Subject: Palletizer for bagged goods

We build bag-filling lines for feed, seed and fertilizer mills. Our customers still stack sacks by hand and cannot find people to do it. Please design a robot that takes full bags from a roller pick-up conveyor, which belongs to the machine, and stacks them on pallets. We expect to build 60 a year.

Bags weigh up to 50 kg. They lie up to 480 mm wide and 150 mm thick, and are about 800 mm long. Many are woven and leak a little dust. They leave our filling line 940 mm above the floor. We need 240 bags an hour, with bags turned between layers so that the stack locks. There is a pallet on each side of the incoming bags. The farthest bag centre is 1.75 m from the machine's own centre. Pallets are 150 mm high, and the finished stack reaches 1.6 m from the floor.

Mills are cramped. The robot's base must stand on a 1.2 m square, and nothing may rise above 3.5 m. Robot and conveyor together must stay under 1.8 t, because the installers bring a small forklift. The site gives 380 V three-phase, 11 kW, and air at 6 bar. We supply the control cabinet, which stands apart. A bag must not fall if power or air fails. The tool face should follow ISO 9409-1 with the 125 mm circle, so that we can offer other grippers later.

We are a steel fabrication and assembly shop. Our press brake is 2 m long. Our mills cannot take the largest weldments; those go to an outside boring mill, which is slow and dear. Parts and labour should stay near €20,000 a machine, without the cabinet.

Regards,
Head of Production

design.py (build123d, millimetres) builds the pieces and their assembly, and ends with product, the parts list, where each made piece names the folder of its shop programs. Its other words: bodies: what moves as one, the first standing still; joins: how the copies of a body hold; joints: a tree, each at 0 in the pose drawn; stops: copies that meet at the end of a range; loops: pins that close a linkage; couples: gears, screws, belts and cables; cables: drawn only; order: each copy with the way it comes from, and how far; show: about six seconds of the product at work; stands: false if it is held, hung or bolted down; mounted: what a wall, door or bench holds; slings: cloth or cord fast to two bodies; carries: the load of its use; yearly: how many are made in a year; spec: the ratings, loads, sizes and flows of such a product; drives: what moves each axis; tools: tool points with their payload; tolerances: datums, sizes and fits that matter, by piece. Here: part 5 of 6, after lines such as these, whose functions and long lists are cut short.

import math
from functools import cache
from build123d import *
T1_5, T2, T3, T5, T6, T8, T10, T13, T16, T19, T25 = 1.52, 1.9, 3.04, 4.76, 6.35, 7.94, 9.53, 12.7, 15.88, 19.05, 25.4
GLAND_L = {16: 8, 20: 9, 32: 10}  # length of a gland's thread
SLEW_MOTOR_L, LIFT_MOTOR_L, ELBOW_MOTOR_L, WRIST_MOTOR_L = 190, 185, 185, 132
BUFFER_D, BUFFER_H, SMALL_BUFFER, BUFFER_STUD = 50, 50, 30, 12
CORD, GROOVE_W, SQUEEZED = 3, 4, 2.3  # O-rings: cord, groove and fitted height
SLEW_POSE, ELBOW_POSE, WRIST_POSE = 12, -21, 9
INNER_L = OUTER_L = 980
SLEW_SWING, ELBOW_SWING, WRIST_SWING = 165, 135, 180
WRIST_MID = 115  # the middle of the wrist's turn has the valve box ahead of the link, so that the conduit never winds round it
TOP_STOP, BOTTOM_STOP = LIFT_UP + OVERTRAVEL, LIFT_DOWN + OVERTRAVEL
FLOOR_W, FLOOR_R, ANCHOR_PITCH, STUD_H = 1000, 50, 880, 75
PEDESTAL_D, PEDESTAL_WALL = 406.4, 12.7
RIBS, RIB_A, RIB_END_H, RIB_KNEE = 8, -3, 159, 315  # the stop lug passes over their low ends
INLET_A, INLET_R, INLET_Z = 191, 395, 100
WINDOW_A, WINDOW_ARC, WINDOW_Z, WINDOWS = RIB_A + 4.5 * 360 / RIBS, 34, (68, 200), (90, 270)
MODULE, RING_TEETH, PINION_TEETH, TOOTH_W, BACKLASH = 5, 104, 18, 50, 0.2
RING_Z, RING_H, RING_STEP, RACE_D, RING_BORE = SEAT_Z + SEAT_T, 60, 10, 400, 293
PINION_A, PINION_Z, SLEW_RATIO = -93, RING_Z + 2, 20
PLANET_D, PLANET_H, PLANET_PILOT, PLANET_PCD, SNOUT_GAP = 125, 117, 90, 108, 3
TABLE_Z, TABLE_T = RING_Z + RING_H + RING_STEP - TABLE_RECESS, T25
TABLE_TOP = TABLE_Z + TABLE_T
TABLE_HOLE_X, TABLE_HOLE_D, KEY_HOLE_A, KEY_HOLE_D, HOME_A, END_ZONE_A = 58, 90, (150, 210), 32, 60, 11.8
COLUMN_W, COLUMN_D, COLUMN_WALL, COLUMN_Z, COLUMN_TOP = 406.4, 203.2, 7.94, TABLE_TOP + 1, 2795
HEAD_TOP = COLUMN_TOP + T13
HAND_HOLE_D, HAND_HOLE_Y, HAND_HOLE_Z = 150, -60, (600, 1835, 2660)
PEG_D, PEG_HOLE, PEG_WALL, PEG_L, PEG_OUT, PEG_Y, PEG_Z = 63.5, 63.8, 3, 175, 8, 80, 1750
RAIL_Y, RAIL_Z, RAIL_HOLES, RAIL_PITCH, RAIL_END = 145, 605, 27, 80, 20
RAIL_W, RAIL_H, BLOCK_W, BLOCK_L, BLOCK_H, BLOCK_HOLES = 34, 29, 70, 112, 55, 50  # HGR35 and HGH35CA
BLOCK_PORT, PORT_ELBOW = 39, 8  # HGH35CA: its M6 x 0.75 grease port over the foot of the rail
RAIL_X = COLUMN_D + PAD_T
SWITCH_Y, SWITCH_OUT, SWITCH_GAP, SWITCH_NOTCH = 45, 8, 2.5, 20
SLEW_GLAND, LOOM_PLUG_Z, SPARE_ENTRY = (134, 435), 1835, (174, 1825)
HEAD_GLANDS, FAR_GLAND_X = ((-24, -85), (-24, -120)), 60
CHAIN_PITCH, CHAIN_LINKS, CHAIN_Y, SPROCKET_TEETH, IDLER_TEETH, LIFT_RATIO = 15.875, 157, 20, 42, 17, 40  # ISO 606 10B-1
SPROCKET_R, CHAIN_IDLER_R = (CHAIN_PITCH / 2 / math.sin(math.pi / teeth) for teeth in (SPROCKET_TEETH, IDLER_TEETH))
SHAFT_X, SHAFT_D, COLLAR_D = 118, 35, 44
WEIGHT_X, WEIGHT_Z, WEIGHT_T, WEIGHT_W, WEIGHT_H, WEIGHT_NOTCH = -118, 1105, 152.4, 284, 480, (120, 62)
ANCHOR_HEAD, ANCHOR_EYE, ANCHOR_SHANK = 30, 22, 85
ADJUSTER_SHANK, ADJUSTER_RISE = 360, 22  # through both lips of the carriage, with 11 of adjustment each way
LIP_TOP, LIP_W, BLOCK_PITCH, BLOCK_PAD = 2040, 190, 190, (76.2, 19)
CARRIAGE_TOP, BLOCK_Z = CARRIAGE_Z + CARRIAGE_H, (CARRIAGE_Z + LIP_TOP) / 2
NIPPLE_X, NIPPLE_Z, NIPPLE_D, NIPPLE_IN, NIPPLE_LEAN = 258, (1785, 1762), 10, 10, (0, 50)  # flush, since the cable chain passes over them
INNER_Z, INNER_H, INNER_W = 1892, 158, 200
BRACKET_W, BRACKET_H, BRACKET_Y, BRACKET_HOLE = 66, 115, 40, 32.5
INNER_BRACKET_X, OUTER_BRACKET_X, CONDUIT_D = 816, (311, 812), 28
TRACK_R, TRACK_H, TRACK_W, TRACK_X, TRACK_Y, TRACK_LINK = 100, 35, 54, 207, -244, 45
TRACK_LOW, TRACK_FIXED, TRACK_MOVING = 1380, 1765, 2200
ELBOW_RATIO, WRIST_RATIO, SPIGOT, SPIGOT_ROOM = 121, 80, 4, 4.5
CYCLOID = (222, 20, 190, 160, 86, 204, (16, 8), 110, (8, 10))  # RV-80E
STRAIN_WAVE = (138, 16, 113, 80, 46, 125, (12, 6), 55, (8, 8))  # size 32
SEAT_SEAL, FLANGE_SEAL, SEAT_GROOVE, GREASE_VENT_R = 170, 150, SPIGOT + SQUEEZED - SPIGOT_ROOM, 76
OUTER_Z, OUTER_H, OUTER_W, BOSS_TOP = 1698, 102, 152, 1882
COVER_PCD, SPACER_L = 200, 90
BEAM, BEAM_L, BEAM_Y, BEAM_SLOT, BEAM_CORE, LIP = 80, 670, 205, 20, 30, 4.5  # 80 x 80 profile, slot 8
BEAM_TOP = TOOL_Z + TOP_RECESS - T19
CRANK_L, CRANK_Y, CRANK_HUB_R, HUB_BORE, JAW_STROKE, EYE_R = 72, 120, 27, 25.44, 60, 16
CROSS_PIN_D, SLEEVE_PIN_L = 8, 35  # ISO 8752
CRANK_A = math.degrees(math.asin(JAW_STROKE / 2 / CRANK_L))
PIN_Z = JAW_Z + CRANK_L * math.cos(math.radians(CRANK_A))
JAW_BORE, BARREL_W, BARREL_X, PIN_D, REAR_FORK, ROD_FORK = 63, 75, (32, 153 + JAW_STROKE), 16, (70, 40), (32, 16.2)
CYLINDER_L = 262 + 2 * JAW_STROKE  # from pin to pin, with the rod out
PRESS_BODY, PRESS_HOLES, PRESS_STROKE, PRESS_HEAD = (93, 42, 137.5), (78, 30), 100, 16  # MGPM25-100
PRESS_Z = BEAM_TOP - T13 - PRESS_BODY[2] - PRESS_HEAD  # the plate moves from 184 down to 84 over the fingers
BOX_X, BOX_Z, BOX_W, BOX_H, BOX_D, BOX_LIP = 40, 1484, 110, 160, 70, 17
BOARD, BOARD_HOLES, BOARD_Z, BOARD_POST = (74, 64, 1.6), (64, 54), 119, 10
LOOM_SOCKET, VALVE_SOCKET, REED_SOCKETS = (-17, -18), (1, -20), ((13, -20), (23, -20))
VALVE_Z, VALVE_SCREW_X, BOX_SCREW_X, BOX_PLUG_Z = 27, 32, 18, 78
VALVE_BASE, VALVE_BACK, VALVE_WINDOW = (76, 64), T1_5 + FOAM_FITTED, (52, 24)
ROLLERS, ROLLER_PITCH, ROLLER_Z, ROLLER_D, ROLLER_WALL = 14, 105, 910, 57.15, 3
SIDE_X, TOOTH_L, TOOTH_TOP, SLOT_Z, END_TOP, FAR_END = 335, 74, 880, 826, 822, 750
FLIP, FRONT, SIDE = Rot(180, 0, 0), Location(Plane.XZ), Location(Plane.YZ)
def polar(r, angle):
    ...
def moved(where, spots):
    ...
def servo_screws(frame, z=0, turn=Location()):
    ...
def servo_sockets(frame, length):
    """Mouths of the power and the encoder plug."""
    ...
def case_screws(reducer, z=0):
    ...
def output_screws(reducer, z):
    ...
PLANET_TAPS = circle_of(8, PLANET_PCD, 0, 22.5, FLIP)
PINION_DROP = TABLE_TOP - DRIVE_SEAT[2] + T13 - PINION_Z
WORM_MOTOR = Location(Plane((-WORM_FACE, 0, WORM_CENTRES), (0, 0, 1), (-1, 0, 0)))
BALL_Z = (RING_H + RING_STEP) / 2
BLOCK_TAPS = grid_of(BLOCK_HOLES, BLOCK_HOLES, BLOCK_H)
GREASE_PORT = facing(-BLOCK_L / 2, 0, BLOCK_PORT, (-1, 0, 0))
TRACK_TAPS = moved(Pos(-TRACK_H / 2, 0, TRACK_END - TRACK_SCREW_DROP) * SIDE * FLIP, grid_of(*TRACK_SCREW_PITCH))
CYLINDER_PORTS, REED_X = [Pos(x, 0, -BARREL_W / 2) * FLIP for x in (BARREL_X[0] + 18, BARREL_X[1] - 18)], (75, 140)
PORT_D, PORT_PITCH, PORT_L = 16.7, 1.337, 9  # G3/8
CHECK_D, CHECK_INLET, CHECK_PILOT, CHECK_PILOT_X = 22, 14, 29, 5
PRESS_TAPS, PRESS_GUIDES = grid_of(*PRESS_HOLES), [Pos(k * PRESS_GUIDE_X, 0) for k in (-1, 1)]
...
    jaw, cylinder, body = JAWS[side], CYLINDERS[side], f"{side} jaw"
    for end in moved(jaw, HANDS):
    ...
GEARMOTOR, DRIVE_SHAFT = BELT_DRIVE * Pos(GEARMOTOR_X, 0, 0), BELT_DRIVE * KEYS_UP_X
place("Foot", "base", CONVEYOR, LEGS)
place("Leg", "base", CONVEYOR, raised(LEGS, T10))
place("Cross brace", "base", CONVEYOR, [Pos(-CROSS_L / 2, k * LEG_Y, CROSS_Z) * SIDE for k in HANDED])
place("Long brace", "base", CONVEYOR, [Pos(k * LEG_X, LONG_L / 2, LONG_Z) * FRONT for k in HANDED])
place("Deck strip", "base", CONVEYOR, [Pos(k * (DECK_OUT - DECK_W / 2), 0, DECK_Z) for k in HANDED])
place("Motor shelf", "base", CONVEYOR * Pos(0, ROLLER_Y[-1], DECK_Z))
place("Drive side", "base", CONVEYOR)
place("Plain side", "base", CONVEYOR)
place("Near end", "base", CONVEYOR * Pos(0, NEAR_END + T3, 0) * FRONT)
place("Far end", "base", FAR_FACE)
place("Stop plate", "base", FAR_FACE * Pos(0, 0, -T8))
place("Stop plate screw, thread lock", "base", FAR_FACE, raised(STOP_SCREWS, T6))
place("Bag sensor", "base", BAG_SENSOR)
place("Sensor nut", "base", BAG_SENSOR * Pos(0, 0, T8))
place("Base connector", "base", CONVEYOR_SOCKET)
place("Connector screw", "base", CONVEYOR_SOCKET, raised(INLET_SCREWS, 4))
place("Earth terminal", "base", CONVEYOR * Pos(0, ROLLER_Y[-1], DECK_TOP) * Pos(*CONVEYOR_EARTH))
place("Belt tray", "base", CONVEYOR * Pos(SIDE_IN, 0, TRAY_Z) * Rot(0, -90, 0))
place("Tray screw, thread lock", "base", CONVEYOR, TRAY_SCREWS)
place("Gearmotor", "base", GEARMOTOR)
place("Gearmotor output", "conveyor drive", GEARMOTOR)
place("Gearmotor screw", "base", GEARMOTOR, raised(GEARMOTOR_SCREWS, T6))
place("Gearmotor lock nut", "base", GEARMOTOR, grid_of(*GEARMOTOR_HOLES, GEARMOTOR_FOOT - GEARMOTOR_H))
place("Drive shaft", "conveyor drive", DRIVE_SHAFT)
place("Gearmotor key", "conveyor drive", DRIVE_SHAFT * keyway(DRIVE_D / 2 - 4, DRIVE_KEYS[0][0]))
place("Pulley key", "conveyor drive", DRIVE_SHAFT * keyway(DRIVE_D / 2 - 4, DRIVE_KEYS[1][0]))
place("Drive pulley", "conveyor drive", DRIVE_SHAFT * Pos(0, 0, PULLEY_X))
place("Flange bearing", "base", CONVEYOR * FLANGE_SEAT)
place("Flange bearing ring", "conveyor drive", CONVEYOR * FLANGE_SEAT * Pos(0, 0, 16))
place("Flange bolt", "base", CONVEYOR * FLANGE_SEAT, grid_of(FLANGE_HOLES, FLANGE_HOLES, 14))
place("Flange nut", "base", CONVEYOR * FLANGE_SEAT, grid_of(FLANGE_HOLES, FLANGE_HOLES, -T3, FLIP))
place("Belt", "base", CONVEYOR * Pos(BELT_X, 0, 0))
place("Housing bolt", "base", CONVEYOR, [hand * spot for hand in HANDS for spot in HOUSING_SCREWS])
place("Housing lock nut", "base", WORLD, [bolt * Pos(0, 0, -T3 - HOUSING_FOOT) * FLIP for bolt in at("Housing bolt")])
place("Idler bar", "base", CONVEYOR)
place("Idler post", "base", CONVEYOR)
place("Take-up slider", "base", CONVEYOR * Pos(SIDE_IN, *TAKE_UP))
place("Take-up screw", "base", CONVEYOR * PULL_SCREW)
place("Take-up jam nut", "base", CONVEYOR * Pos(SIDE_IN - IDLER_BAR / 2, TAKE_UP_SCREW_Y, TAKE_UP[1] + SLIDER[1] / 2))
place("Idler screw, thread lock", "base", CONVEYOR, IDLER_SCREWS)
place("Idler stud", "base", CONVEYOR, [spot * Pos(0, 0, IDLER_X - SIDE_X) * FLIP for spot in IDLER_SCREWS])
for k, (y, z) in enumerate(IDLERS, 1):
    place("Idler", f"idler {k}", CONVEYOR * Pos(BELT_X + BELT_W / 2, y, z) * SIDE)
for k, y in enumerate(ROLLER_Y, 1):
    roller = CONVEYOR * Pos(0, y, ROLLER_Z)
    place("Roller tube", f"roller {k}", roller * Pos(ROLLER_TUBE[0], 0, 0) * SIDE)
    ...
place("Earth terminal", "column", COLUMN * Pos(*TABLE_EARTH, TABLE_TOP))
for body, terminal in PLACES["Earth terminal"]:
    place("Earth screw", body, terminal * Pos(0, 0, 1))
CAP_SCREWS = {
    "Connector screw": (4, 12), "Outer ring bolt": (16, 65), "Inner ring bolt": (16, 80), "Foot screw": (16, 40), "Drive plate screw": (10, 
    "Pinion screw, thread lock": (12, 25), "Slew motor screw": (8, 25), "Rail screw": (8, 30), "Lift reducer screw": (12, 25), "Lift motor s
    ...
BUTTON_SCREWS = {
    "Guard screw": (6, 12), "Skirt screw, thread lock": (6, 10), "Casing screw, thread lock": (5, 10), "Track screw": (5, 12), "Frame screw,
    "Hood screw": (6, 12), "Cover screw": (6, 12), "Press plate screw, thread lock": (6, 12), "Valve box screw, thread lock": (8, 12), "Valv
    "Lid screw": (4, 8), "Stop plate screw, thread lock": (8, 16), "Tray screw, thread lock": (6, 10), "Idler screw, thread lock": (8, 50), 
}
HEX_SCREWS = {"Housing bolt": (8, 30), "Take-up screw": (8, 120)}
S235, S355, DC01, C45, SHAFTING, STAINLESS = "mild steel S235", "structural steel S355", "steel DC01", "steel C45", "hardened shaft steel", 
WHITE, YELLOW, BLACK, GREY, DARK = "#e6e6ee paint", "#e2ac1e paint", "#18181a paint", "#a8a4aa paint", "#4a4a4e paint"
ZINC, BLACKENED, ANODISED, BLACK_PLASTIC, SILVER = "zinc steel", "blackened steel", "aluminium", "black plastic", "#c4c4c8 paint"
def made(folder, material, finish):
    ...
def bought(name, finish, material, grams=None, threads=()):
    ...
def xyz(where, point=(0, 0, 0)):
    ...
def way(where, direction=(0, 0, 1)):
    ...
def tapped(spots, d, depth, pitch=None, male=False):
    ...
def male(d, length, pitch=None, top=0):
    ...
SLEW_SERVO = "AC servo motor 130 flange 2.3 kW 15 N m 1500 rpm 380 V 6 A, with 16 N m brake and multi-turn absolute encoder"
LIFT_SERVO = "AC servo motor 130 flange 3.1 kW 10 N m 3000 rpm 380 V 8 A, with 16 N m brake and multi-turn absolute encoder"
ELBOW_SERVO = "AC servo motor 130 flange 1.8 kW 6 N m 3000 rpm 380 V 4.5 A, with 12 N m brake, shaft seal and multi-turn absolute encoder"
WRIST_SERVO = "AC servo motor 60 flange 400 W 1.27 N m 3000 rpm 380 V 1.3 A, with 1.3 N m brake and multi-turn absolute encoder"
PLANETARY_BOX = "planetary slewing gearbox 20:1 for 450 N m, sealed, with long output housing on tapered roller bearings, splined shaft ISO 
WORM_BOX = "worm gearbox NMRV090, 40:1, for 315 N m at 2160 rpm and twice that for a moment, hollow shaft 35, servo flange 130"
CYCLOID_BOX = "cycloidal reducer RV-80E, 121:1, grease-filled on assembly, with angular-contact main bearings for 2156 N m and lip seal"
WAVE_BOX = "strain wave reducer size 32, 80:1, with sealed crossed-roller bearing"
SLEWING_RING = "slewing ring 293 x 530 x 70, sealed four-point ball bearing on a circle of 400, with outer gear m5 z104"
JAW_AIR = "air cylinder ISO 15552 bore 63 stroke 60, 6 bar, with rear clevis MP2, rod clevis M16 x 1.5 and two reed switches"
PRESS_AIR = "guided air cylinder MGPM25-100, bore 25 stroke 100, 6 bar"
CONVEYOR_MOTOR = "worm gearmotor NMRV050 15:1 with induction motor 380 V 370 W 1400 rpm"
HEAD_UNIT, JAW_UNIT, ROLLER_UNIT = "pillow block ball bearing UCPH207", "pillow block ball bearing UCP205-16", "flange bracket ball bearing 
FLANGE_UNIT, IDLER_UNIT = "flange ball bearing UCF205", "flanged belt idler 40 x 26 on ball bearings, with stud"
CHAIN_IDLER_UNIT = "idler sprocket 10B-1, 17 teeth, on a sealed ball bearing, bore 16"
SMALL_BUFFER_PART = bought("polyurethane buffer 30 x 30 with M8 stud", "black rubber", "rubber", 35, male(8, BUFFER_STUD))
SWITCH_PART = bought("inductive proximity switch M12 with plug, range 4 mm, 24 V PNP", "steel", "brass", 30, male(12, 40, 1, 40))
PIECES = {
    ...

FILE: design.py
    "Plain side": made("plain_side", S235, WHITE),
    "Idler bar": made("idler_bar", S235, WHITE),
    "Idler post": made("idler_post", S235, WHITE),
    "Take-up slider": made("slider", S235, ZINC),
    "Near end": made("near_end", S235, WHITE),
    "Far end": made("far_end", S235, WHITE),
    "Stop plate": made("stop_plate", S235, GREY),
    "Belt tray": made("belt_tray", S235, ZINC),
    "Drive shaft": made("drive_shaft", C45, BLACKENED),
    "Drive pulley": made("drive_pulley", S235, ZINC),
    "Roller tube": made("roller_tube", S235, WHITE),
    "Drive plug": made("drive_plug", S235, WHITE),
    "Plain plug": made("plain_plug", S235, WHITE),
    "Box end": made("box_end", DC01, WHITE),
    "Lid gasket": made("lid_gasket", "foam", "black foam"),
    "Valve gasket": made("valve_gasket", "foam", "black foam"),
    "Anchor stud": {"bought": f"ROD M20x{STUD_H}"},  # goes on 170 into the concrete, in resin
    "Anchor washer": {"bought": "ISO7089 M20"},
    "Anchor nut": {"bought": "ISO4032 M20"},
    "Earth terminal": bought("serrated locking ring terminal M6 for 4 mm2, on a bare spot", "tin", "copper", 3),
    "Edge trim": bought("clip-on edge trim with steel core, for 12 mm plate", "black rubber", "rubber EPDM"),
    "Table grommet": bought("open grommet for a hole of 90 in 25 mm plate", "black rubber", "rubber EPDM"),
    "Slew buffer": bought("co-polyester profile buffer 62 x 54, stroke 25, for 360 J, with M12 screw", BLACK_PLASTIC, "TPE", 130, male(12, BUFFER_STUD)),
    "Lift buffer": bought("cellular polyurethane buffer 50 x 50 with M10 stud, for 50 J", "black rubber", "rubber", 110, male(10, BUFFER_STUD)),
    "Counterweight buffer": SMALL_BUFFER_PART,
    "Elbow buffer": SMALL_BUFFER_PART,
    "Base connector": bought("modular heavy-duty connector 24B, keyed: power, brake, encoder, signal and air inserts, with earth contact", GREY, "aluminium", 450),
    "Slewing ring gear": bought(SLEWING_RING, BLACKENED, "alloy steel 42CrMo4", 34000),
    "Slewing ring inner": bought(SLEWING_RING, BLACKENED, "alloy steel 42CrMo4", 26000),
    "Home switch": SWITCH_PART,
    "Slew limit switch": SWITCH_PART,
    "Limit switch": SWITCH_PART,
    "Switch nut": bought("lock nut M12 x 1 for proximity switch", "steel", "brass", threads=tapped([FLIP], 12, 4, 1)),
    "Bag sensor": bought("diffuse photoelectric sensor M18, 24 V PNP", "steel", "brass", 60, male(18, 50, 1, 50)),
    "Sensor nut": bought("lock nut M18 x 1 for photoelectric sensor", "steel", "brass", threads=tapped([FLIP], 18, 4, 1)),
    "Slew motor": bought(SLEW_SERVO, BLACK, "aluminium", 9500),
    "Slew motor rotor": bought(SLEW_SERVO, "steel", "steel", 3300),
    "Slew reducer": bought(PLANETARY_BOX, "aluminium", "steel", 7500, tapped(PLANET_TAPS, 8, 20) + tapped(servo_screws(130, PLANET_H), 8, 20)),
    "Slew reducer input": bought(PLANETARY_BOX, "steel", "steel", 400),
    "Slew reducer output": bought(PLANETARY_BOX, "steel", "steel", 3300, tapped([Pos(0, 0, 1 - PINION_DROP) * FLIP], 12, 28)),
    "Pinion washer": bought("shaft end washer 13 x 52 x 5", BLACKENED, "steel"),
    "Drive plate washer": bought("heavy washer DIN 7349 10.5 x 25 x 4", ZINC, "steel"),
    "Drive plate dowel": {"bought": "ISO2338 10x30"},
    "Rail": bought("profile rail HGR35, 2120 long", "steel", "steel", 13400),
    "Rail block": bought("profile rail block HGH35CA, sealed", "steel", "steel", 1450, tapped(BLOCK_TAPS, 8, 12) + tapped([GREASE_PORT], 6, 7, 0.75)),
    "Grease elbow": bought("swivelling high-pressure elbow M6 x 0.75 for grease line 4", ZINC, "steel", threads=male(6, 5, 0.75)),
    "Block grease nipple": bought("flush grease nipple DIN 3405 in a bulkhead elbow M10 x 1 for grease line 4", BLACKENED, "steel", threads=male(NIPPLE_D, T6, 1, T6)),
    "Column gland": bought("cable gland M32 with multi-hole seal", BLACK_PLASTIC, "PA6", threads=male(32, GLAND_L[32], 1.5)),
    "Motor gland": bought("cable gland M20", BLACK_PLASTIC, "PA6", threads=male(20, GLAND_L[20], 1.5)),
    "Switch gland": bought("cable gland M20 with four-hole seal", BLACK_PLASTIC, "PA6", threads=male(20, GLAND_L[20], 1.5)),
    "Blanking plug": bought("blanking plug M16", BLACK_PLASTIC, "PA6", threads=male(16, GLAND_L[16], 1.5)),
    "Small gland": bought("cable gland M16", BLACK_PLASTIC, "PA6", threads=male(16, GLAND_L[16], 1.5)),
    "Reed gland": bought("cable gland M16 with two-hole seal", BLACK_PLASTIC, "PA6", threads=male(16, GLAND_L[16], 1.5)),
    "Gland nut": bought("gland lock nut M16", BLACK_PLASTIC, "PA6", threads=tapped([FLIP], 16, 4, 1.5)),
    "Conduit gland": bought("swivelling conduit gland M32 with strain relief and multi-hole seal", BLACK_PLASTIC, "PA6", threads=male(32, GLAND_L[32], 1.5)),
    "Fitting nut": bought("gland lock nut M32", BLACK_PLASTIC, "PA6", threads=tapped([FLIP], 32, 4, 1.5)),
    "Loom plug": bought("angled hybrid bulkhead connector M32, keyed", BLACK_PLASTIC, "zinc", 220, male(32, 8, 1.5)),
    "Cable chain": {**bought("cable chain 35 x 54 outside, pitch 45, bend radius 100", BLACK_PLASTIC, "PA6", 1200), "flexible": True},
    "Chain end bracket": bought("end bracket for cable chain 35 x 54, with four M5 inserts", BLACK_PLASTIC, "PA6", 40, tapped(TRACK_TAPS, 5, 7)),
    "Lower bellows": bought("pleated way bellows 406 x 80, 36 folds, coated fabric, hook-and-loop ends, lower", "#1a1a1c fabric", "fabric", 1400),
    "Upper bellows": bought("pleated way bellows 406 x 80, 36 folds, coated fabric, hook-and-loop ends, upper", "#1a1a1c fabric", "fabric", 1400),
    "Lift motor": bought(LIFT_SERVO, BLACK, "aluminium", 9000),
    "Lift motor rotor": bought(LIFT_SERVO, "steel", "steel", 3200),
    "Lift reducer": bought(WORM_BOX, SILVER, "aluminium", 7000, tapped(moved(WORM_MOTOR, servo_screws(130)), 8, 14)),
    "Lift reducer input": bought(WORM_BOX, "steel", "steel", 1700),
    "Lift reducer output": bought(WORM_BOX, BLACKENED, "steel", 4300),
    "Gearbox key": bought("parallel key DIN 6885 A 10x8x100", "steel", "steel"),
    "Sprocket key": bought("parallel key DIN 6885 A 10x8x45", "steel", "steel"),
    "Sprocket": bought("chain sprocket 10B-1, 42 hardened teeth, bore 35 with keyway", BLACKENED, "steel"),
    "Head bearing": bought(HEAD_UNIT, DARK, "cast iron", 1700),
    "Head bearing ring": bought(HEAD_UNIT, "steel", "steel", 300),
    "Head bearing washer": bought("heavy washer DIN 7349 13 x 30 x 6", ZINC, "steel"),
    "Chain anchor": bought("chain anchor bolt M12 for 10B-1", ZINC, "steel", threads=male(12, ANCHOR_SHANK)),
    "Chain adjuster": bought("chain anchor bolt M12 x 360 for 10B-1", ZINC, "steel", threads=male(12, ADJUSTER_SHANK)),
    "Chain idler": bought(CHAIN_IDLER_UNIT, BLACKENED, "steel", 330),
    "Chain idler ring": bought(CHAIN_IDLER_UNIT, "steel", "steel", 50),
    "Guide bush": bought("self-aligning bush for a rod of 31.75: oil-impregnated sintered bronze ball in a flanged steel ring of 44.45", "bronze", "sintered bronze", 115),
    "Rod dowel": {"bought": "ISO2338 10x30"},
    "Anchor jam nut": {"bought": "ISO4032 M12"},
    "Anchor lock nut": {"bought": "ISO7040 M12"},
    "Elbow motor": bought(ELBOW_SERVO, BLACK, "aluminium", 7000),
    "Elbow motor rotor": bought(ELBOW_SERVO, "steel", "steel", 2500),
    "Elbow reducer": bought(CYCLOID_BOX, BLACKENED, "steel", 5000),
    "Elbow reducer input": bought(CYCLOID_BOX, "steel", "steel", 450),
    "Elbow reducer output": bought(CYCLOID_BOX, "steel", "steel", 7650, tapped(output_screws(CYCLOID, -CYCLOID[4]), 10, 22)),
    "Seat O-ring": {"bought": f"ORING {SEAT_SEAL}x{CORD}"},
    "Flange O-ring": {"bought": f"ORING {FLANGE_SEAL}x{CORD}"},
    "Grease nipple": bought("grease nipple DIN 71412 A M10 x 1", ZINC, "steel", threads=male(10, 5.5, 1)),
    "Cover spacer": bought("hexagon spacer M6 x 90, male and female", ZINC, "steel", threads=male(6, 10) + tapped([Pos(0, 0, SPACER_L)], 6, 14)),
    "Wrist motor": bought(WRIST_SERVO, BLACK, "aluminium", 1300),
    "Wrist motor rotor": bought(WRIST_SERVO, "steel", "steel", 400),
    "Wrist reducer": bought(WAVE_BOX, BLACKENED, "steel", 1700, tapped(case_screws(STRAIN_WAVE), 6, STRAIN_WAVE[1])),
    "Wrist reducer input": bought(WAVE_BOX, "steel", "steel", 200),
    "Wrist reducer output": bought(WAVE_BOX, "steel", "steel", 1300, tapped(output_screws(STRAIN_WAVE, -STRAIN_WAVE[4]), 8, 18)),
    "Tool dowel": {"bought": "ISO2338 10x24"},
    "Beam cap": bought("end cap for 80 x 80 profile", BLACK_PLASTIC, "PA6"),
    "Slot nut": bought("T-slot nut M8 for slot 8", ZINC, "steel", threads=tapped([WORLD], 8, 6)),
    "Press cylinder": bought(PRESS_AIR, "aluminium", "aluminium", 1200, tapped(PRESS_TAPS, 6, 13)),
    "Press cylinder rod": bought(PRESS_AIR, "steel", "steel", 700, tapped(PRESS_HEAD_TAPS, 6, 10)),
    "Valve island": bought("valve island, three 5/3 exhaust-centre solenoid valves 24 V 1 W, with main and pilot exhausts ducted to one silencer", DARK, "aluminium", 420, tapped(VALVE_TAPS, 4, 10)),
    "Board standoff": {"bought": "STANDOFF M3x10"},
    "Clinch nut": {"bought": "CLINCH M4"},
    "Jaw bearing": bought(JAW_UNIT, DARK, "cast iron", 520),
    "Jaw bearing ring": bought(JAW_UNIT, "steel", "steel", 110),
    "Sleeve pin": bought(f"slotted spring pin ISO 8752 {CROSS_PIN_D}x{SLEEVE_PIN_L}", BLACKENED, "spring steel"),
    "Crank key": bought("parallel key DIN 6885 A 8x7x36", "steel", "steel"),
    "Crank set screw, thread lock": {"bought": "ISO4026 M8x10"},
    "Jaw bearing washer": bought("heavy washer DIN 7349 8.4 x 21 x 4", ZINC, "steel"),
    "Jaw cylinder": bought(JAW_AIR, "aluminium", "aluminium", 1750, tapped(CYLINDER_PORTS, PORT_D, PORT_L + 3, PORT_PITCH)),
    "Check valve": bought("pilot-operated check valve G3/8, soft-seated, with throttle and bleed button; push-in 6, branch and pilot 4", "steel", "brass", 70, male(PORT_D, PORT_L, PORT_PITCH)),
    "Jaw cylinder rod": bought(JAW_AIR, "steel", "steel", 900),
    "Clevis pin": bought("grooved clevis pin 16 x 37, hardened", ZINC, "steel"),
    "Pivot pin": bought("grooved clevis pin 16 x 75, hardened", ZINC, "steel"),
    "Pin clip": {"bought": "DIN6799 12"},
    "Gearmotor": bought(CONVEYOR_MOTOR, SILVER, "aluminium", 8800),
    "Gearmotor lock nut": {"bought": "ISO7040 M8"},
    "Housing lock nut": {"bought": "ISO7040 M8"},
    "Gearmotor output": bought(CONVEYOR_MOTOR, "steel", "steel", 1200),
    "Gearmotor key": bought("parallel key DIN 6885 A 8x7x70", "steel", "steel"),
    "Pulley key": bought("parallel key DIN 6885 A 8x7x32", "steel", "steel"),
    "Flange bearing": bought(FLANGE_UNIT, DARK, "cast iron", 650),
    "Flange bearing ring": bought(FLANGE_UNIT, "steel", "steel", 150),
    "Flange nut": {"bought": "ISO4032 M10"},
    "Take-up jam nut": {"bought": "ISO4032 M8"},
    "Belt": bought("flat drive belt 24 x 2.5, rubber on polyester cord, spliced in place", "black rubber", "rubber"),
    "Idler stud": bought(IDLER_UNIT, ZINC, "steel", 65, tapped([FLIP], 8, 18)),
    "Idler": bought(IDLER_UNIT, BLACK_PLASTIC, "PA6", 90),
    "Roller bearing": bought(ROLLER_UNIT, DARK, "cast iron", 500),
    "Roller bearing ring": bought(ROLLER_UNIT, "steel", "steel", 110),
    **{name: {"bought": f"ISO4762 M{d}x{length}"} for name, (d, length) in CAP_SCREWS.items()},
    **{name: {"bought": f"ISO7380 M{d}x{length}"} for name, (d, length) in BUTTON_SCREWS.items()},
    **{name: {"bought": f"ISO4017 M{d}x{length}"} for name, (d, length) in HEX_SCREWS.items()},
}

def each(*pieces, body=None):
    """The names of the copies of these pieces, or of those on one body."""
    return [f"{name}-{k}" for name in pieces for k, (owner, _) in enumerate(PLACES[name], 1) if body in (None, owner)]


def site(copy):
    name, _, k = copy.rpartition("-")
    return at(name)[int(k) - 1]


# The conveyor's frame stands on the floor by itself, and is counted with the base
BODIES = {"base": []}
for piece in PLACES:
    for copy, (owner, _) in zip(each(piece), PLACES[piece]):
        BODIES.setdefault(owner, []).append(copy)


# ================================================================ joins
def joined(kind, first, second):
    return [[a, b, kind] for a in first for b in second]


def paired(kind, first, second):
    return [[a, b, kind] for a, b in zip(first, second)]


INNER_SKIN, OUTER_SKIN = each("Inner link side", "Inner link deck"), each("Outer link side", "Outer link deck")
# Fillet and corner seams by MAG, the stop post's and the stop lug's bevelled and welded through; sheet under 2 mm is stitched by TIG, and the valve box is welded tight.
JOINS = [
    *joined("weld", each("Floor plate"), each("Pedestal", "Rib", "Stop post", "Inlet plate")),
    *joined("weld", each("Pedestal"), each("Rib", "Ring seat", "Stop post")),
    *joined("weld", each("Ring seat"), each("Rib")),
    *joined("weld", each("Turntable"), each("Skirt lug", "Stop lug")),
    *joined("weld", each("Column"), each("Column foot", "Cable peg", "Rail pad", "Head plate", "Bellows shelf", "Stop block", "Casing lug", "Column track plate")),
    *joined("weld", each("Head plate"), each("Idler lug")),
    *joined("weld", each("Casing back"), each("Casing side")),
    *joined("weld", each("Hood"), each("Hood near end", "Hood far end")),
    *joined("weld", each("Valve box"), each("Box end")),
    *joined("weld", each("Carriage plate"), each("Block pad", "Carriage lip", "Cheek", "Gusset", "Wing") + INNER_SKIN),
    *joined("weld", each("Carriage lip"), each("Switch vane")),
    *joined("weld", ["Cheek-1"], each("Carriage track plate", "Track ledge")),
    *joined("weld", each("Inner link side"), each("Inner link deck")),
    *joined("weld", ["Inner link deck-1"], each("Gusset", "Elbow stop")),
    *paired("weld", each("Inner link side"), each("Wing")),
    *joined("weld", each("Elbow nose"), INNER_SKIN + each("Elbow seat")),
    *joined("weld", each("Outer link side"), each("Outer link deck")),
    *joined("weld", each("Elbow boss"), OUTER_SKIN + each("Elbow flange", "Elbow lug")),
    *joined("weld", each("Wrist nose"), OUTER_SKIN + each("Wrist seat")),
    *paired("weld", each("Conduit bracket"), ["Inner link side-1", "Outer link side-1", "Outer link deck-2"]),
    *paired("weld", each("Leg"), each("Foot")),
    *[[f"Leg-{2 * i + j + 1}", other, "weld"] for i in (0, 1) for j in (0, 1) for other in (f"Cross brace-{j + 1}", f"Long brace-{i + 1}", f"Deck strip-{i + 1}")],
    *paired("weld", each("Deck strip"), each("Plain side", "Drive side")),
    *joined("weld", each("Deck strip"), each("Motor shelf")),
    *joined("weld", each("Near end", "Far end"), each("Plain side", "Drive side")),
    *joined("weld", each("Idler bar"), each("Drive side", "Near end", "Far end", "Idler post")),
    *joined("weld", each("Idler post"), ["Drive side-1", "Deck strip-2"]),
    *paired("weld", each("Roller tube"), each("Drive plug")),
    *paired("weld", each("Roller tube"), each("Plain plug")),
    *[[bush, f"Yoke-{k // 2 + 1}", "press"] for k, bush in enumerate(each("Guide bush"))],
    *[[cap, f"Beam-{k // 2 + 1}", "press"] for k, cap in enumerate(each("Beam cap"))],
    *joined("press", each("Valve box"), each("Board standoff", "Clinch nut")),
    ["Tool dowel-1", "Tool flange-1", "press"],
    *joined("press", each("Rod dowel", "Drive plate dowel"), each("Turntable")),
    ["Edge trim-1", "Pedestal-1", "clamp"],
    *joined("snap", each("Cable chain"), each("Chain end bracket")),
    *paired("glue", each("Bellows frame"), ["Lower bellows-1"] * 2 + ["Upper bellows-1"] * 2),
]
for side in SIDES:
    JOINS += joined("press", each("Sleeve pin", body=f"{side} jaw"), each("Jaw shaft", body=f"{side} jaw"))


# ================================================================ joints and drives
def joint(name, kind, on, moves, where, span=None):
    return {"name": name, "type": kind, "on": on, "moves": moves, "at": xyz(where), "axis": way(where), **({"range": list(span)} if span else {})}


def about(middle, swing):
    return middle - swing, middle + swing


def geared(name, drive, ratio):
    return {"follows": f"{name.lower()} rotor", "drive": drive, "ratio": ratio, "between": [f"{name} reducer input-1", f"{name} reducer output-1"], "unit": True}


def servo_drive(name, rated, peak, speed, brake):
    return {"joint": name.lower(), "by": [f"{name} motor-1", f"{name} motor rotor-1"], "rated": rated, "peak": peak, "speed": speed, "brake": brake}


JOINTS = [
    joint("slew", "hinge", "base", "column", Pos(0, 0, RING_Z + BALL_Z), about(RIB_A - SLEW_POSE, SLEW_SWING)),
    # The arm swings off the conveyor before it goes right down. The range runs from buffer to buffer, overtravel included.
    {**joint("lift", "slide", "column", "carriage", COLUMN * Pos(RAIL_X + RAIL_H / 2, 0, BLOCK_Z), (-BOTTOM_STOP, TOP_STOP)), "after": {"slew": 60}},
    joint("elbow", "hinge", "carriage", "outer link", ELBOW * Pos(0, 0, -CYCLOID[4] / 2), about(-ELBOW_POSE, ELBOW_SWING)),
    joint("wrist", "hinge", "outer link", "gripper", WRIST * Pos(0, 0, -STRAIN_WAVE[4] / 2), about(WRIST_MID - WRIST_POSE, WRIST_SWING)),
    joint("press plate", "slide", "gripper", "press plate", GRIPPER * Pos(0, 0, PRESS_Z + PRESS_STROKE / 2), (-PRESS_STROKE, 0)),
    joint("pinion", "hinge", "column", "pinion", PLANETARY),
    joint("slew rotor", "hinge", "column", "slew rotor", SLEW_MOTOR),
    joint("head shaft", "hinge", "column", "head shaft", HEAD_SHAFT),
    joint("lift rotor", "hinge", "column", "lift rotor", LIFT_MOTOR),
    joint("counterweight", "slide", "column", "counterweight", WEIGHT * Pos(0, 0, WEIGHT_H / 2), (-TOP_STOP, BOTTOM_STOP)),
    *[joint(body, "hinge", "column", body, where) for body, where in PLACES["Chain idler"]],
    joint("elbow rotor", "hinge", "carriage", "elbow rotor", ELBOW_MOTOR),
    joint("wrist rotor", "hinge", "outer link", "wrist rotor", WRIST_MOTOR),
    joint("conveyor", "hinge", "base", "conveyor drive", GEARMOTOR * SIDE),
]
COUPLES = [
    {"follows": "pinion", "drive": "slew", "ratio": RING_TEETH / PINION_TEETH, "between": ["Pinion-1", "Slewing ring gear-1"]},
    geared("Slew", "pinion", SLEW_RATIO),
    {"follows": "head shaft", "drive": "lift", "ratio": -math.degrees(1 / SPROCKET_R), "cable": True},
    *[{"follows": body, "drive": "lift", "ratio": math.degrees(1 / CHAIN_IDLER_R), "cable": True} for body, _ in PLACES["Chain idler"]],
    {"follows": "counterweight", "drive": "lift", "ratio": -1, "cable": True},
    geared("Lift", "head shaft", LIFT_RATIO),
    geared("Elbow", "elbow", ELBOW_RATIO),
    geared("Wrist", "wrist", -WRIST_RATIO),
]
DRIVES = [
    servo_drive("Slew", 1400, 2600, 75, True),  # 15 N m x 20 x 5.78 x 0.81; the planetary gearbox limits the peak
    servo_drive("Lift", 2650, 5300, 600, True),
    servo_drive("Elbow", 580, 1740, 140, True),  # 6 N m x 121 x 0.8; its brake holds 1450 N m, where the slew's brake asks 950
    servo_drive("Wrist", 70, 210, 200, True),  # 1.27 N m x 80 x 0.7
    {"joint": "press plate", "by": ["Press cylinder-1", "Press cylinder rod-1"], "rated": 225, "peak": 290, "speed": 300},
    {"joint": "conveyor", "by": ["Gearmotor-1", "Gearmotor output-1"], "rated": 30, "peak": 55, "speed": 560},
]
LOOPS = []
for k, side in enumerate(SIDES, 1):
    JOINTS += [
        joint(f"{side} jaw", "hinge", "gripper", f"{side} jaw", JAWS[side] * FRONT, (0, 2 * CRANK_A)),
        joint(f"{side} barrel", "hinge", "gripper", f"{side} barrel", CYLINDERS[side] * FRONT, (0, 1.2)),
        joint(f"{side} cylinder", "slide", f"{side} barrel", f"{side} rod", CYLINDERS[side] * Pos(sum(BARREL_X) / 2, 0, 0) * SIDE, (-JAW_STROKE, 0)),
    ]
    LOOPS.append({"between": [f"{side} rod", f"{side} jaw"], "at": xyz(CYLINDERS[side], (CYLINDER_L, 0, 0)), "axis": way(JAWS[side] * FRONT)})
    DRIVES.append({"joint": f"{side} cylinder", "by": [f"Jaw cylinder-{k}", f"Jaw cylinder rod-{k}"], "rated": 1560, "peak": 1870, "speed": 100})  # at 5 and 6 bar
for piece, bodies in (("Drive plug", "roller"), ("Idler", "idler")):
    for k, copy in enumerate(each(piece), 1):
        JOINTS.append(joint(f"{bodies} {k}", "hinge", "base", f"{bodies} {k}", site(copy)))
        COUPLES.append({"follows": f"{bodies} {k}", "drive": "conveyor", "between": [copy, "Drive pulley-1"], "belt": "Belt-1", "crossed": piece == "Idler" and k > 1})


# ================================================================ order of assembly
X, Y, Z, NX, NY, NZ = (1, 0, 0), (0, 1, 0), (0, 0, 1), (-1, 0, 0), (0, -1, 0), (0, 0, -1)


def put(copies, where=WORLD, direction=Z, travel=60):
    return {"put": copies, "from": way(where, direction), "travel": travel}


def led(copies, where, *moves):
    return {"put": copies, "path": [way(where, move) for move in moves]}


def fit(copies, travel=None, direction=Z):
    """Each copy comes in along its own axis; those that come the same way share a step."""
    ways = {}
    for copy in copies:
        length = {**CAP_SCREWS, **BUTTON_SCREWS, **HEX_SCREWS}.get(copy.rpartition("-")[0], (0, 28))[1]
        ways.setdefault((*way(site(copy), direction), travel or length + 2), []).append(copy)
    return [{"put": names, "from": list(key[:3]), "travel": key[3]} for key, names in ways.items()]


def group(name, first, *steps):
    return {"group": name, "steps": [{"put": first}, *steps]}


def through_hand_hole(bolt):
    """In through the free hand hole to the pedestal's middle, across, and up into the ring."""
    x, y, _ = site(bolt).position
    return led([bolt], WORLD, (0, 0, -180), (-x, -y, 0), (*polar(FLOOR_W / 2, WINDOW_A + WINDOWS[1] - WINDOWS[0]), 0))


def servo_steps(name):
    return [put(each(f"{name} motor", f"{name} motor rotor"), site(f"{name} motor-1"), Z, 70), *fit(each(f"{name} motor screw"))]


def reducer(name):
    return each(f"{name} reducer", f"{name} reducer input", f"{name} reducer output")


def jaw_steps(side):
    jaw, body = JAWS[side], f"{side} jaw"
    rings = each("Jaw bearing ring", body=body)
    return group(
        body, each("Jaw shaft", body=body),
        *fit(each("Crank key", body=body), 10), put(each("Crank", body=body), jaw, NY, 220), *fit(each("Crank set screw, thread lock", body=body), 14),
        *[put([ring, ring.replace(" ring", "")], site(ring), Z, 80) for ring in rings],
        *fit(each("Arm sleeve", body=body), 40), *fit(each("Sleeve pin", body=body), 40),
        *[put([arm], jaw, direction, 40) for arm, direction in zip(each("Swing arm", body=body), (NY, Y))],
        *fit(each("Sleeve screw", body=body)), put(each("Finger bar", body=body), jaw, NX), *fit(each("Arm screw", body=body)),
        put(each("Finger", body=body), jaw, NZ, 130), *fit(each("Finger screw, thread lock", "Finger clamp screw, thread lock", body=body)),
    )


def cylinder_steps(k, side):
    return [
        put([f"@{side} cylinder"], WORLD, Z, 190),
        put([f"Cylinder lug-{k}"], WORLD, Z, 80), *fit([f"Pivot pin-{k}", f"Clevis pin-{k}"], 80),
        *fit(each("Pin clip")[2 * k - 2:2 * k], 20, NX),
    ]


def roller_steps(k):
    rings = each("Roller bearing ring", body=f"roller {k}")
    return group(f"roller {k}", [f"Roller tube-{k}"], *fit([f"Drive plug-{k}", f"Plain plug-{k}"], 20), *[put([ring, ring.replace(" ring", "")], site(ring), Z, 40) for ring in rings])


# Weldments are machined and coated before anything is screwed to them. The lift chains, the leads, the grease lines and the hoses go in
# before the bellows, hood, casing and valve lid close over them, but have no steps of their own
FITTINGS = list(zip(each("Conduit gland"), each("Fitting nut")))
ORDER = [
    {"put": each("Floor plate")},
    put(each("Pedestal")), put(each("Rib", "Stop post"), travel=240), put(each("Ring seat")), put(each("Inlet plate")),
    led(each("Edge trim"), Rot(0, 0, WINDOW_A), (0, 0, 30), (-100, 0, 0), (0, 0, 250)),
    *fit(["Base connector-1"], 40), *fit(each("Connector screw")[:4]),
    *fit(["Earth terminal-1"], 220), *fit(["Earth screw-1"], 220), *fit(each("Anchor stud"), 30), *fit(each("Anchor washer"), 60), *fit(each("Anchor nut"), 60),
    put(each("Slewing ring gear", "Slewing ring inner")), *fit(each("Outer ring bolt")),
    group("turntable", each("Turntable"), put(each("Skirt lug", "Stop lug"), WORLD, NZ), put(each("Table grommet"), WORLD, NZ), *fit(each("Rod dowel", "Slew buffer"), 15)),
    put(["@turntable"], travel=100), *[through_hand_hole(bolt) for bolt in each("Inner ring bolt")], *fit(each("Counterweight buffer"), 15),
    group(
        "column", each("Column"),
        *fit(each("Column foot"), 40, X), *fit(each("Cable peg"), PEG_L), put(each("Rail pad", "Bellows shelf", "Stop block"), COLUMN, X),
        put(each("Casing lug"), COLUMN, NX), put(each("Column track plate"), COLUMN, NY), put(each("Head plate")), put(each("Idler lug")),
    ),
    put(["@column"], travel=100), led(each("Foot screw")[:3], COLUMN, (0, 0, 110), (100, 0, 0)), led(each("Foot screw")[3:], COLUMN, (0, 0, 60), (-250, 0, 0)),
    *[put([shell], site(shell), Y, 120) for shell in each("Skirt", "Guard")], *fit(each("Skirt screw, thread lock", "Guard screw")),
    *fit(["Earth terminal-3"]), *fit(["Earth screw-3"]),
    put(each("Home switch", "Slew limit switch")), put(each("Limit switch"), COLUMN, X), *fit(each("Switch nut"), 20), *fit(each("Lift buffer"), 15),
    *fit(each("Column gland", "Motor gland", "Switch gland", "Small gland", "Blanking plug", "Loom plug"), 12),
    group(
        "slew drive", reducer("Slew"),
        put(each("Slew drive plate"), WORLD, NZ, 130), *fit(each("Slew reducer screw")),
        put(each("Pinion"), WORLD, NZ), *fit(each("Pinion washer")), *fit(each("Pinion screw, thread lock")),
    ),
    put(["@slew drive"], travel=130), *fit(each("Drive plate washer"), 10), *fit(each("Drive plate screw")), *fit(each("Drive plate dowel"), 32), *servo_steps("Slew"),
    put(each("Rail"), COLUMN, X), *fit(each("Rail screw")),
    *[led(pair, COLUMN, (0, 0, RAIL_Z - BLOCK_L / 2 - 4 - site(pair[0]).position.Z), (100, 0, 0)) for pair in (each("Rail block")[:2], each("Rail block")[2:])],
    *fit(each("Grease elbow"), 8),
    *[group(f"anchor {k}", [f"Chain anchor-{k}"], *fit([f"Anchor jam nut-{k}"], 50, NZ)) for k in (1, 2)],
    group("yoke 1", ["Yoke-1"], *fit(each("Guide bush")[:2]), put(["@anchor 1", "@anchor 2"]), *fit(each("Anchor lock nut", body="counterweight"), 30)),
    group("yoke 2", ["Yoke-2"], *fit(each("Guide bush")[2:])),
    # The yokes' screws stay a turn loose until the rods are in and have lined the yokes up.
    group("counterweight", each("Counterweight"), put(["@yoke 1"]), put(["@yoke 2"], WORLD, NZ), *fit(each("Yoke screw"))),
    put(["@counterweight"], COLUMN, NX, 250), put(each("Guide rod"), travel=ROD_L + 10), *fit(each("Rod cap")), *fit(each("Rod cap screw")),
    *[step for k in (2, 1) for step in (put([f"Idler spacer-{k}"]), put([f"Chain idler-{k}", f"Chain idler ring-{k}"]))], *fit(each("Chain idler screw, thread lock")),
    put(each("Bearing pad")),
    group(
        "head shaft", each("Head shaft"),
        *fit(each("Sprocket key"), 10), *fit(each("Sprocket"), 200), *fit(each("Gearbox key"), 10),
        put(reducer("Lift"), COLUMN, NY, 150), put(each("Head bearing", "Head bearing ring"), COLUMN, Y),
    ),
    put(["@head shaft"]), *fit(each("Head bearing washer"), 10), *fit(each("Head bearing screw")),
    *[led([screw], COLUMN, (0, 0, 26), (0, 40 * hand, 0)) for screw, hand in zip(each("Lift reducer screw"), HANDED * 2)],
    *servo_steps("Lift"),
    *[group(f"adjuster {k}", [f"Chain adjuster-{k}"], *fit([lock], ADJUSTER_SHANK, NZ)) for k, lock in enumerate(each("Anchor jam nut", body="carriage"), 1)],
    group(
        "inner link", each("Carriage plate"),
        put(each("Block pad", "Cheek"), COLUMN, NX), put(each("Carriage lip"), COLUMN, NX, 80), put(each("Switch vane"), COLUMN, NX),
        put(each("Carriage track plate"), COLUMN, NY), put(each("Track ledge"), COLUMN, NY),
        put(each("Inner link side"), COLUMN, X), put(["Inner link deck-1"], WORLD, NZ), put(["Inner link deck-2"], travel=170),
        put(each("Elbow nose"), COLUMN, X), put(each("Elbow seat"), WORLD, NZ), put(each("Gusset", "Elbow stop"), WORLD, NZ),
        *fit(each("Wing"), 40, Y), put(["Conduit bracket-1"]), *fit(each("Elbow buffer"), 15), *fit(each("Brace screw")),
        put(["@adjuster 1", "@adjuster 2"], travel=ADJUSTER_SHANK), *fit(each("Anchor lock nut", body="carriage"), 40), *fit(each("Block grease nipple"), 30, NZ),
    ),
    put(["@inner link"], COLUMN, X, 150), *[led(each("Block screw")[8 * k:8 * k + 8], COLUMN, (47, 0, 0), (0, 120 * hand, 0)) for k, hand in enumerate(HANDED)],
    put(each("Seat O-ring"), WORLD, NZ), put(reducer("Elbow"), WORLD, NZ), *fit(each("Elbow reducer screw", "Grease vent screw, thread seal")), *servo_steps("Elbow"),
    group(
        "outer link", ["Outer link deck-1"],
        *fit(each("Outer link side"), 40, Y), put(["Outer link deck-2"]),
        put(each("Elbow boss"), OUTER, NX), put(each("Wrist nose"), OUTER, X), put(each("Elbow flange"), travel=110), put(each("Wrist seat"), WORLD, NZ),
        put(each("Conduit bracket", body="outer link")), put(each("Elbow lug")), put(each("Flange O-ring"), travel=90),
    ),
    put(["@outer link"], WORLD, NZ, 100), *fit(each("Elbow flange screw, thread seal")), *fit(each("Grease nipple", "Cover spacer"), 100), put(each("Elbow cover"), WORLD, NZ), *fit(each("Cover screw")),
    put(reducer("Wrist"), WORLD, NZ), *fit(each("Wrist reducer screw")), *servo_steps("Wrist"),
    *[step for fitting, lock in FITTINGS[:3] for step in (*fit([fitting], 12), *fit([lock], 12))],
    put(each("Tool flange"), WORLD, NZ), *fit(each("Tool flange screw")), *fit(each("Tool dowel")),
    group(
        "valve box", each("Valve box"),
        *fit(each("Board standoff"), 12, NZ), *fit(each("Clinch nut"), 5), put(["Box end-1"], WORLD, NZ, 10), put(["Box end-2"], travel=10),
        *fit([FITTINGS[3][0], "Reed gland-1"], 12), *[led([lock], VALVE_BOX, (-30 * hand, 0, 0), (0, 0, 70)) for lock, hand in zip((FITTINGS[3][1], "Gland nut-1"), HANDED)],
        *fit(each("Valve gasket"), 80), *fit(each("Valve island"), 100), *fit(each("Valve screw")),
    ),
    group("top plate", each("Top plate"), put(each("Press spacer"), WORLD, NZ), put(each("Press cylinder", "Press cylinder rod"), WORLD, NZ), *fit(each("Press cylinder screw"))),
    *[jaw_steps(side) for side in SIDES],
    *[group(f"{side} cylinder", [f"Jaw cylinder-{k}", f"Jaw cylinder rod-{k}"], *fit(each("Check valve", body=f"{side} barrel"), 12)) for k, side in enumerate(SIDES, 1)],
    group(
        "gripper", each("Beam"),
        *[put([copy], GRIPPER, X, BEAM_L) for copy in sorted(each("Slot nut"), key=lambda copy: site(copy).position.X)],
        *fit(each("Beam cap"), 20), put(each("Bearing plate"), WORLD, NZ),
        *[put([f"@{side} jaw"], GRIPPER * hand, (1, 0, -1), 200) for side, hand in zip(SIDES, HANDS)], *fit(each("Jaw bearing washer"), 60), *fit(each("Jaw bearing screw")),
        *[step for k, side in enumerate(SIDES, 1) for step in cylinder_steps(k, side)],
        put(["@top plate"], travel=185), *fit(each("Beam screw", "Lug screw")),
        put(["@valve box"], GRIPPER, NY), *fit(each("Valve box screw, thread lock")), *fit(each("Gripper board"), 80), *fit(each("Board screw")),
        *fit(each("Lid gasket"), 20), *fit(each("Valve lid"), 80), *fit(each("Lid screw")),
    ),
    put(["@gripper"], WORLD, NZ, 30), *fit(each("Tool screw")), put(each("Press plate"), WORLD, NZ, 30), *fit(each("Press plate screw, thread lock")),
    put(each("Chain end bracket"), COLUMN, NY), *fit(each("Track screw")), put(each("Cable chain"), WORLD, NZ, 40),
    put([f"Bellows frame-{k}" for k in (1, 2, 4)], COLUMN, X, 100), led(["Bellows frame-3"], COLUMN, (0, 0, CARRIAGE_TOP - LIP_TOP + 10), (100, 0, 0)),
    *[led(each("Frame screw, thread lock")[3 * k:3 * k + 3], COLUMN, (0, 0, rise), (100, 0, 0)) for k, rise in enumerate((12, -12, CARRIAGE_TOP - LIP_TOP + 12, -12))],
    put(each("Lower bellows"), COLUMN, X, 100), {"put": each("Upper bellows"), "in_place": "opened"},  # put in folded, and drawn out
    group("hood", each("Hood"), put(each("Hood near end"), COLUMN, NY), put(each("Hood far end"), COLUMN, Y)),
    put(["@hood"], travel=260), *fit(each("Hood screw")),
    group("casing", each("Casing back"), put(["Casing side-1"], COLUMN, NY), put(["Casing side-2"], COLUMN, Y)),
    put(["@casing"], COLUMN, NX, 250), *fit(each("Casing screw, thread lock")),
    *[roller_steps(k) for k in range(1, ROLLERS + 1)],
    group("belt drive", each("Drive shaft"), *fit(each("Gearmotor key", "Pulley key"), 10), *fit(each("Drive pulley"), 120), put(each("Gearmotor", "Gearmotor output"), WORLD, NX, 100)),

    group(
        "conveyor", each("Deck strip"),
        put(each("Motor shelf")), put(each("Leg"), WORLD, NZ), put(each("Cross brace", "Long brace"), WORLD, NZ, 240), put(each("Foot"), WORLD, NZ),
        put(each("Drive side", "Plain side")), put(each("Idler post"), WORLD, NX), put(each("Idler bar"), WORLD, NX), put(each("Near end"), WORLD, NY), put(each("Far end"), WORLD, Y),
        put(each("Stop plate"), WORLD, Y), *fit(each("Stop plate screw, thread lock")), *fit(each("Bag sensor"), 20), *fit(each("Sensor nut")),
        led(["@belt drive"], WORLD, (-90, 0, 0), (0, 0, 300)), *fit(each("Gearmotor screw")),
        *[led([lock], WORLD, (0, 0, 14), (60 * hand, 0, 0), (0, 0, 300)) for lock, hand in zip(each("Gearmotor lock nut"), sorted(HANDED * 2))],
        *fit(["Earth terminal-2"], 300), *fit(["Earth screw-2"], 300), *fit(["Base connector-2"], 40), *fit(each("Connector screw")[4:]),
        put(each("Flange bearing", "Flange bearing ring"), WORLD, X), *fit(each("Flange bolt")), led(each("Flange nut"), WORLD, (-90, 0, 0), (0, 0, 320)),
        put(each("Belt tray"), WORLD, NX), *fit(each("Tray screw, thread lock")),
        put(each("Take-up slider"), WORLD, NX), put(each("Take-up jam nut"), WORLD, NX), *fit(each("Take-up screw")),
        *[put(list(pair), WORLD, NX) for pair in zip(each("Idler stud"), each("Idler"))], *fit(each("Idler screw, thread lock")),
        *[put([f"@roller {k}"], travel=90) for k in range(1, ROLLERS + 1)], *fit(each("Housing bolt")), *fit(each("Housing lock nut"), 16),
        {"put": each("Belt"), "in_place": "threaded"},
    ),
    put(["@conveyor"], WORLD, NY, 300),
]


# ================================================================ cables
def via(body, where, point, direction):
    return [body, xyz(where, point), way(where, Vector(direction).normalized())]


def col(point, direction):
    return via("column", COLUMN, point, direction)


def car(point, direction):
    return via("carriage", COLUMN, point, direction)


def out(point, direction):
    return via("outer link", OUTER, point, direction)


def grip(point, direction):
    return via("gripper", GRIPPER, point, direction)


def box(point, direction):
    return via("gripper", VALVE_BOX, point, direction)


def board(socket, way_z):
    return box((socket[0], BOARD_Z + socket[1], BOARD_POST + BOARD[2] + 4), (0, 0, way_z))


def table(point, direction):
    return via("base", CONVEYOR, point, direction)


def cable(d, *through, finish="black rubber"):
    return {"d": d, "finish": finish, "through": list(through)}


def into(body, motor, frame, length, plug):
    x, y, z = servo_sockets(frame, length)[plug]
    return via(body, motor, (x - 4, y, z), NX)


def lift_chain(k, y):
    """Roller chain 10B-1 of 157 links with a connecting link at each end, from the carriage over a sprocket and an idler to the counterweight."""
    def over_teeth(body, wheel, r, angle):
        return via(body, wheel, (*polar(r + 9.5, angle), -y), (*polar(1, angle + 90), 0))

    leaves = math.degrees(WRAP)
    return cable(
        9, car((SHAFT_X + SPROCKET_R, y, LIP_TOP + ADJUSTER_RISE + ANCHOR_HEAD), Z), *[over_teeth("head shaft" if a == 90 else "column", HEAD * FRONT, SPROCKET_R, a) for a in (0, 45, 90, leaves)],
        over_teeth(f"chain idler {k}", CHAIN_IDLERS, CHAIN_IDLER_R, leaves), over_teeth("column", CHAIN_IDLERS, CHAIN_IDLER_R, 180),
        via("counterweight", COLUMN, (WEIGHT_X, y, ANCHOR_Z + ANCHOR_HEAD), NZ), finish=BLACKENED,
    )


def from_base(across, up):
    """From the back of the base's connector, through the pedestal, the slewing ring and the turntable."""
    return [
        via("base", INLET, (INLET_R - 25, 0.7 * across, INLET_Z + 2 * up), NX), via("base", INLET, (PEDESTAL_D / 2 + 20, across, INLET_Z + up), NX),
        via("base", INLET, (PEDESTAL_D / 2 - 100, across, INLET_Z + up), NX),
        col((TABLE_HOLE_X - up, -across, TABLE_Z - 50), Z), col((TABLE_HOLE_X - up, -across, TABLE_TOP), Z),
    ]


def beside_peg(d, x, hand, direction):
    return col((x, PEG_Y + hand * ((PEG_D + d) / 2 + 0.5), PEG_Z), direction)


def over_peg(d, x, hand):
    """Up to the peg, over it toward +y or -y, and down again."""
    return [beside_peg(d, x, -hand, Z), col((x, PEG_Y, PEG_Z + (PEG_D + d) / 2 + 0.5), (0, hand, 0)), beside_peg(d, x, hand, NZ)]


def slew_lead(d, bore, side, plug):
    """Out of the column's foot and round behind the gearbox."""
    (x, z), y = SLEW_GLAND, -HALF_W
    return cable(
        d, *from_base(*bore), *over_peg(d, x + 14 * plug, -1), col((x + 14 * plug, y + 130, z + side + 80), NZ),
        col((x, y + 40, z + side), NY), col((x, y - 20, z + side), NY), col((x - 42, y - 62, z + side), NX), col((-5, y - 20, z + side), NX),
        col((-135, y - 30, z + 25 + side), (-1, -0.3, 0.5)), col((-185, y - 85, z + 135 + 3 * side), (0, -0.3, 1)), into("column", SLEW_MOTOR, 130, SLEW_MOTOR_L, plug),
    )


def lift_lead(d, bore, x, plug, *loop):
    """Up inside the column, out of its upper hand hole, through the head plate and round the motor's tail."""
    gland, z = HEAD_GLANDS[plug], HAND_HOLE_Z[-1]
    return cable(
        d, *from_base(*bore), beside_peg(d, x, -1, Z), col((x + 30, gland[1] + 20, z - 90), Z), col((COLUMN_WALL, gland[1] + 20, z), (-1, 0, 0.8)),
        col((*gland, COLUMN_TOP - 2), Z), col((*gland, HEAD_TOP + 22), Z), *loop, into("column", LIFT_MOTOR, 130, LIFT_MOTOR_L, plug),
    )


def far_gland(k):
    """One of the four thin leads that leave the column's far side."""
    dx, dz = (2.2 * hand for hand in (HANDED[k // 2], HANDED[k % 2]))
    x, z = FAR_GLAND_X + dx, SLEW_GLAND[1] + dz
    return [*from_base(19 + 4.5 * (k // 2), -6 - 5 * (k % 2)), *over_peg(4, 52 + 6 * k, 1), col((x, HALF_W - 80, z + 50), NZ), col((x, HALF_W - 30, z), Y), col((x, HALF_W + 25, z), Y)]


def switch_lead(k, spot, *through):
    return cable(4, *far_gland(k), *through, via("column", SLEW_SWITCH * spot, (0, 0, 50), NZ))


def limit_lead(bore, switch, rise, *through):
    x, y, z = (switch * Pos(0, 0, SWITCH_OUT - 50)).position
    return cable(4, *from_base(*bore), *through, col((x - 45, y, z - 50 * rise), (0, 0, rise)), col((x, y, z), X))


def through_track(row, lane):
    """From the column's plug round the cable chain, and over the inner link's near side."""
    y, r = TRACK_Y + 10 * lane, TRACK_R + 4.5 * row
    return [
        col((TRACK_X - r, y, LOOM_PLUG_Z - 42), NZ), col((TRACK_X - r, y, TRACK_LOW), NZ), col((TRACK_X, y, TRACK_LOW - r), X), col((TRACK_X + r, y, TRACK_LOW), Z),
        car((TRACK_X + r, y, TRACK_MOVING + 10), Z), car((360 + 5 * row, -165, 2290 - 9 * lane), (0.5, 1, 0)),
    ]


def elbow_lead(d, lane, plug):
    y, z = 95 + 12 * plug, 2075 + 15 * plug
    return cable(
        d, *through_track(1, lane), car((450, 20 - 9 * lane, 2210), (0.6, 0.6, -1)), car((595, 60 - 9 * lane, INNER_TOP + 5), X),
        car((INNER_L - 150, y - 15, z), X), car((INNER_L + 80, y, z), X), car((INNER_L + 150, y / 2, z - 15), NY), into("carriage", ELBOW_MOTOR, 130, ELBOW_MOTOR_L, plug),
    )


INNER_TOP, OUTER_TOP = INNER_Z + INNER_H, OUTER_Z + OUTER_H
ARM_FITTING_Z, LINK_FITTING_Z = INNER_TOP + BRACKET_H, OUTER_TOP + BRACKET_H


def inner_run(dx=0, dy=0):
    lying = INNER_TOP + CONDUIT_D / 2 + 1 - dx
    return [
        car((435 - dx, dy - 20, 2215), (0.7, 0.2, -1)), car((605, INNER_LANE + 20 + dy, lying), X), car((INNER_BRACKET_X - 90, INNER_LANE + dy, lying), X),
        car((INNER_BRACKET_X + dx, INNER_LANE + dy, ARM_FITTING_Z - 12), Z),
    ]


def elbow_arch(dx=0, dy=0):
    return [
        car((INNER_BRACKET_X + dx, INNER_LANE + dy, ARM_FITTING_Z + 18), Z), car((INNER_BRACKET_X + 115, INNER_LANE + dy, 2325 - dx), X),
        out((195 - dx, OUTER_LANE + dy, 2205), (0.7, 0, -1)), out((OUTER_BRACKET_X[0] - dx, OUTER_LANE + dy, LINK_FITTING_Z + 18), NZ),
    ]


def outer_run(dx=0, dy=0):
    lying = OUTER_TOP + CONDUIT_D / 2 + 1 - dx
    return [
        out((OUTER_BRACKET_X[0] - dx, OUTER_LANE + dy, LINK_FITTING_Z - 12), NZ), out((OUTER_BRACKET_X[0] + 90, OUTER_LANE + dy, lying), X),
        out((OUTER_BRACKET_X[1] - 110, dy, lying + 10), (1, 0, 0.2)),
    ]


def to_outer_link(row, lane, dx, dy):
    """Through the conduits on the inner link, over the elbow and on the outer link."""
    return [*through_track(row, lane), *inner_run(dx, dy), *elbow_arch(dx, dy), *outer_run(dx, dy)]


def wrist_loop(dx=0, dy=0):
    """Hangs out wide of the link, with slack for the wrist's whole turn."""
    return [
        out((OUTER_BRACKET_X[1] + dx, dy, LINK_FITTING_Z + 18), Z), grip((-75 + dx, -70, 2040 + dy), (0.7, -1, 0.1)), grip((12 + dx, -324 + dy, 1900), (0.1, -1, -1)),
        grip((-10 + dx, -500 + dy, 1680), (-0.3, -0.2, -1)), grip((-130 + dx, -440, 1565 + dy), (-0.6, 1, -0.1)), box((-BOX_W / 2 - 18, BOX_PLUG_Z + dx, BOX_D / 2 - dy), X),
    ]


def to_gripper(row, lane, dx):
    return [*to_outer_link(row, lane, dx, -4.5), out((OUTER_BRACKET_X[1] + dx, dx, LINK_FITTING_Z - 20), Z), *wrist_loop(dx, dx), box((10 - BOX_W / 2, BOX_PLUG_Z + dx, BOX_D / 2 - dx), X)]


def reed_lead(side, dy, *way_in):
    """From the board, out of the valve box and over the beam to a cylinder's two switches."""
    y = BOX_PLUG_Z + dy
    return cable(
        4, board(REED_SOCKETS[SIDES.index(side)], 1), box((BOX_W / 2 - 10, y, BOX_D / 2), X), box((BOX_W / 2 + 20, y, BOX_D / 2), X),
        grip((165 - 2 * dy, -265, BEAM_TOP - 5), (0, 0.5, 1)), grip((165 - 2 * dy, -160, BEAM_TOP + 5), (0, 1, -0.3)), *way_in,
    )


def hose(outlet, *through):
    x, y = VALVE_OUTLETS[outlet]
    return cable(6, box((x, VALVE_Z + y, VALVE_BACK - 14), NZ), box((x, VALVE_Z + y, -40), NZ), *through, finish="#2a9fd0 plastic")


def port(k):
    return via(*PLACES["Check valve"][k], (0, CHECK_D, CHECK_INLET), NY)


def pilot_hose(first, second, hand):
    """Of two nested loops between a cylinder's check valves, each takes the pressure in one's hose to the other's pilot."""
    (body, near), far, mouth_y = PLACES["Check valve"][first], at("Check valve")[second], -CHECK_D / 2 - 4
    span, x, y = (near.inverse() * far).position.X, hand * CHECK_PILOT_X, mouth_y - 20 + hand * CHECK_PILOT_X
    bends = [via(body, near, (along, y, CHECK_PILOT), X) for along in (20, span - 20)]
    return cable(4, via(body, near, (x, mouth_y, CHECK_PILOT), NY), *bends, via(body, far, (-x, mouth_y, CHECK_PILOT), Y), finish="#2a9fd0 plastic")


def grease_line(k):
    """From a block's elbow, down between the blocks and the cheek, to its nipple."""
    elbow, nipple = at("Grease elbow")[k], at("Block grease nipple")[k]
    x, y, _ = (COLUMN.inverse() * nipple * Pos(30, 0, -NIPPLE_IN)).position
    z = (elbow * Pos(0, 0, PORT_ELBOW)).position.Z
    return cable(4, via("carriage", elbow, (12, 0, PORT_ELBOW), X), car((x, y, z - 22), NZ), via("carriage", nipple, (12, 0, -NIPPLE_IN), NX), finish=BLACK_PLASTIC)


def earth(k, *start):
    return cable(4, *start, via(*PLACES["Earth terminal"][k], (20, 0, 2.5), NX), finish="#9ac832 plastic")


SOCKET_BACK, LOW, REED_Z = FAR_END - 25, PIN_Z - BARREL_W / 2 - CHECK_INLET, BARREL_W / 2 + 2
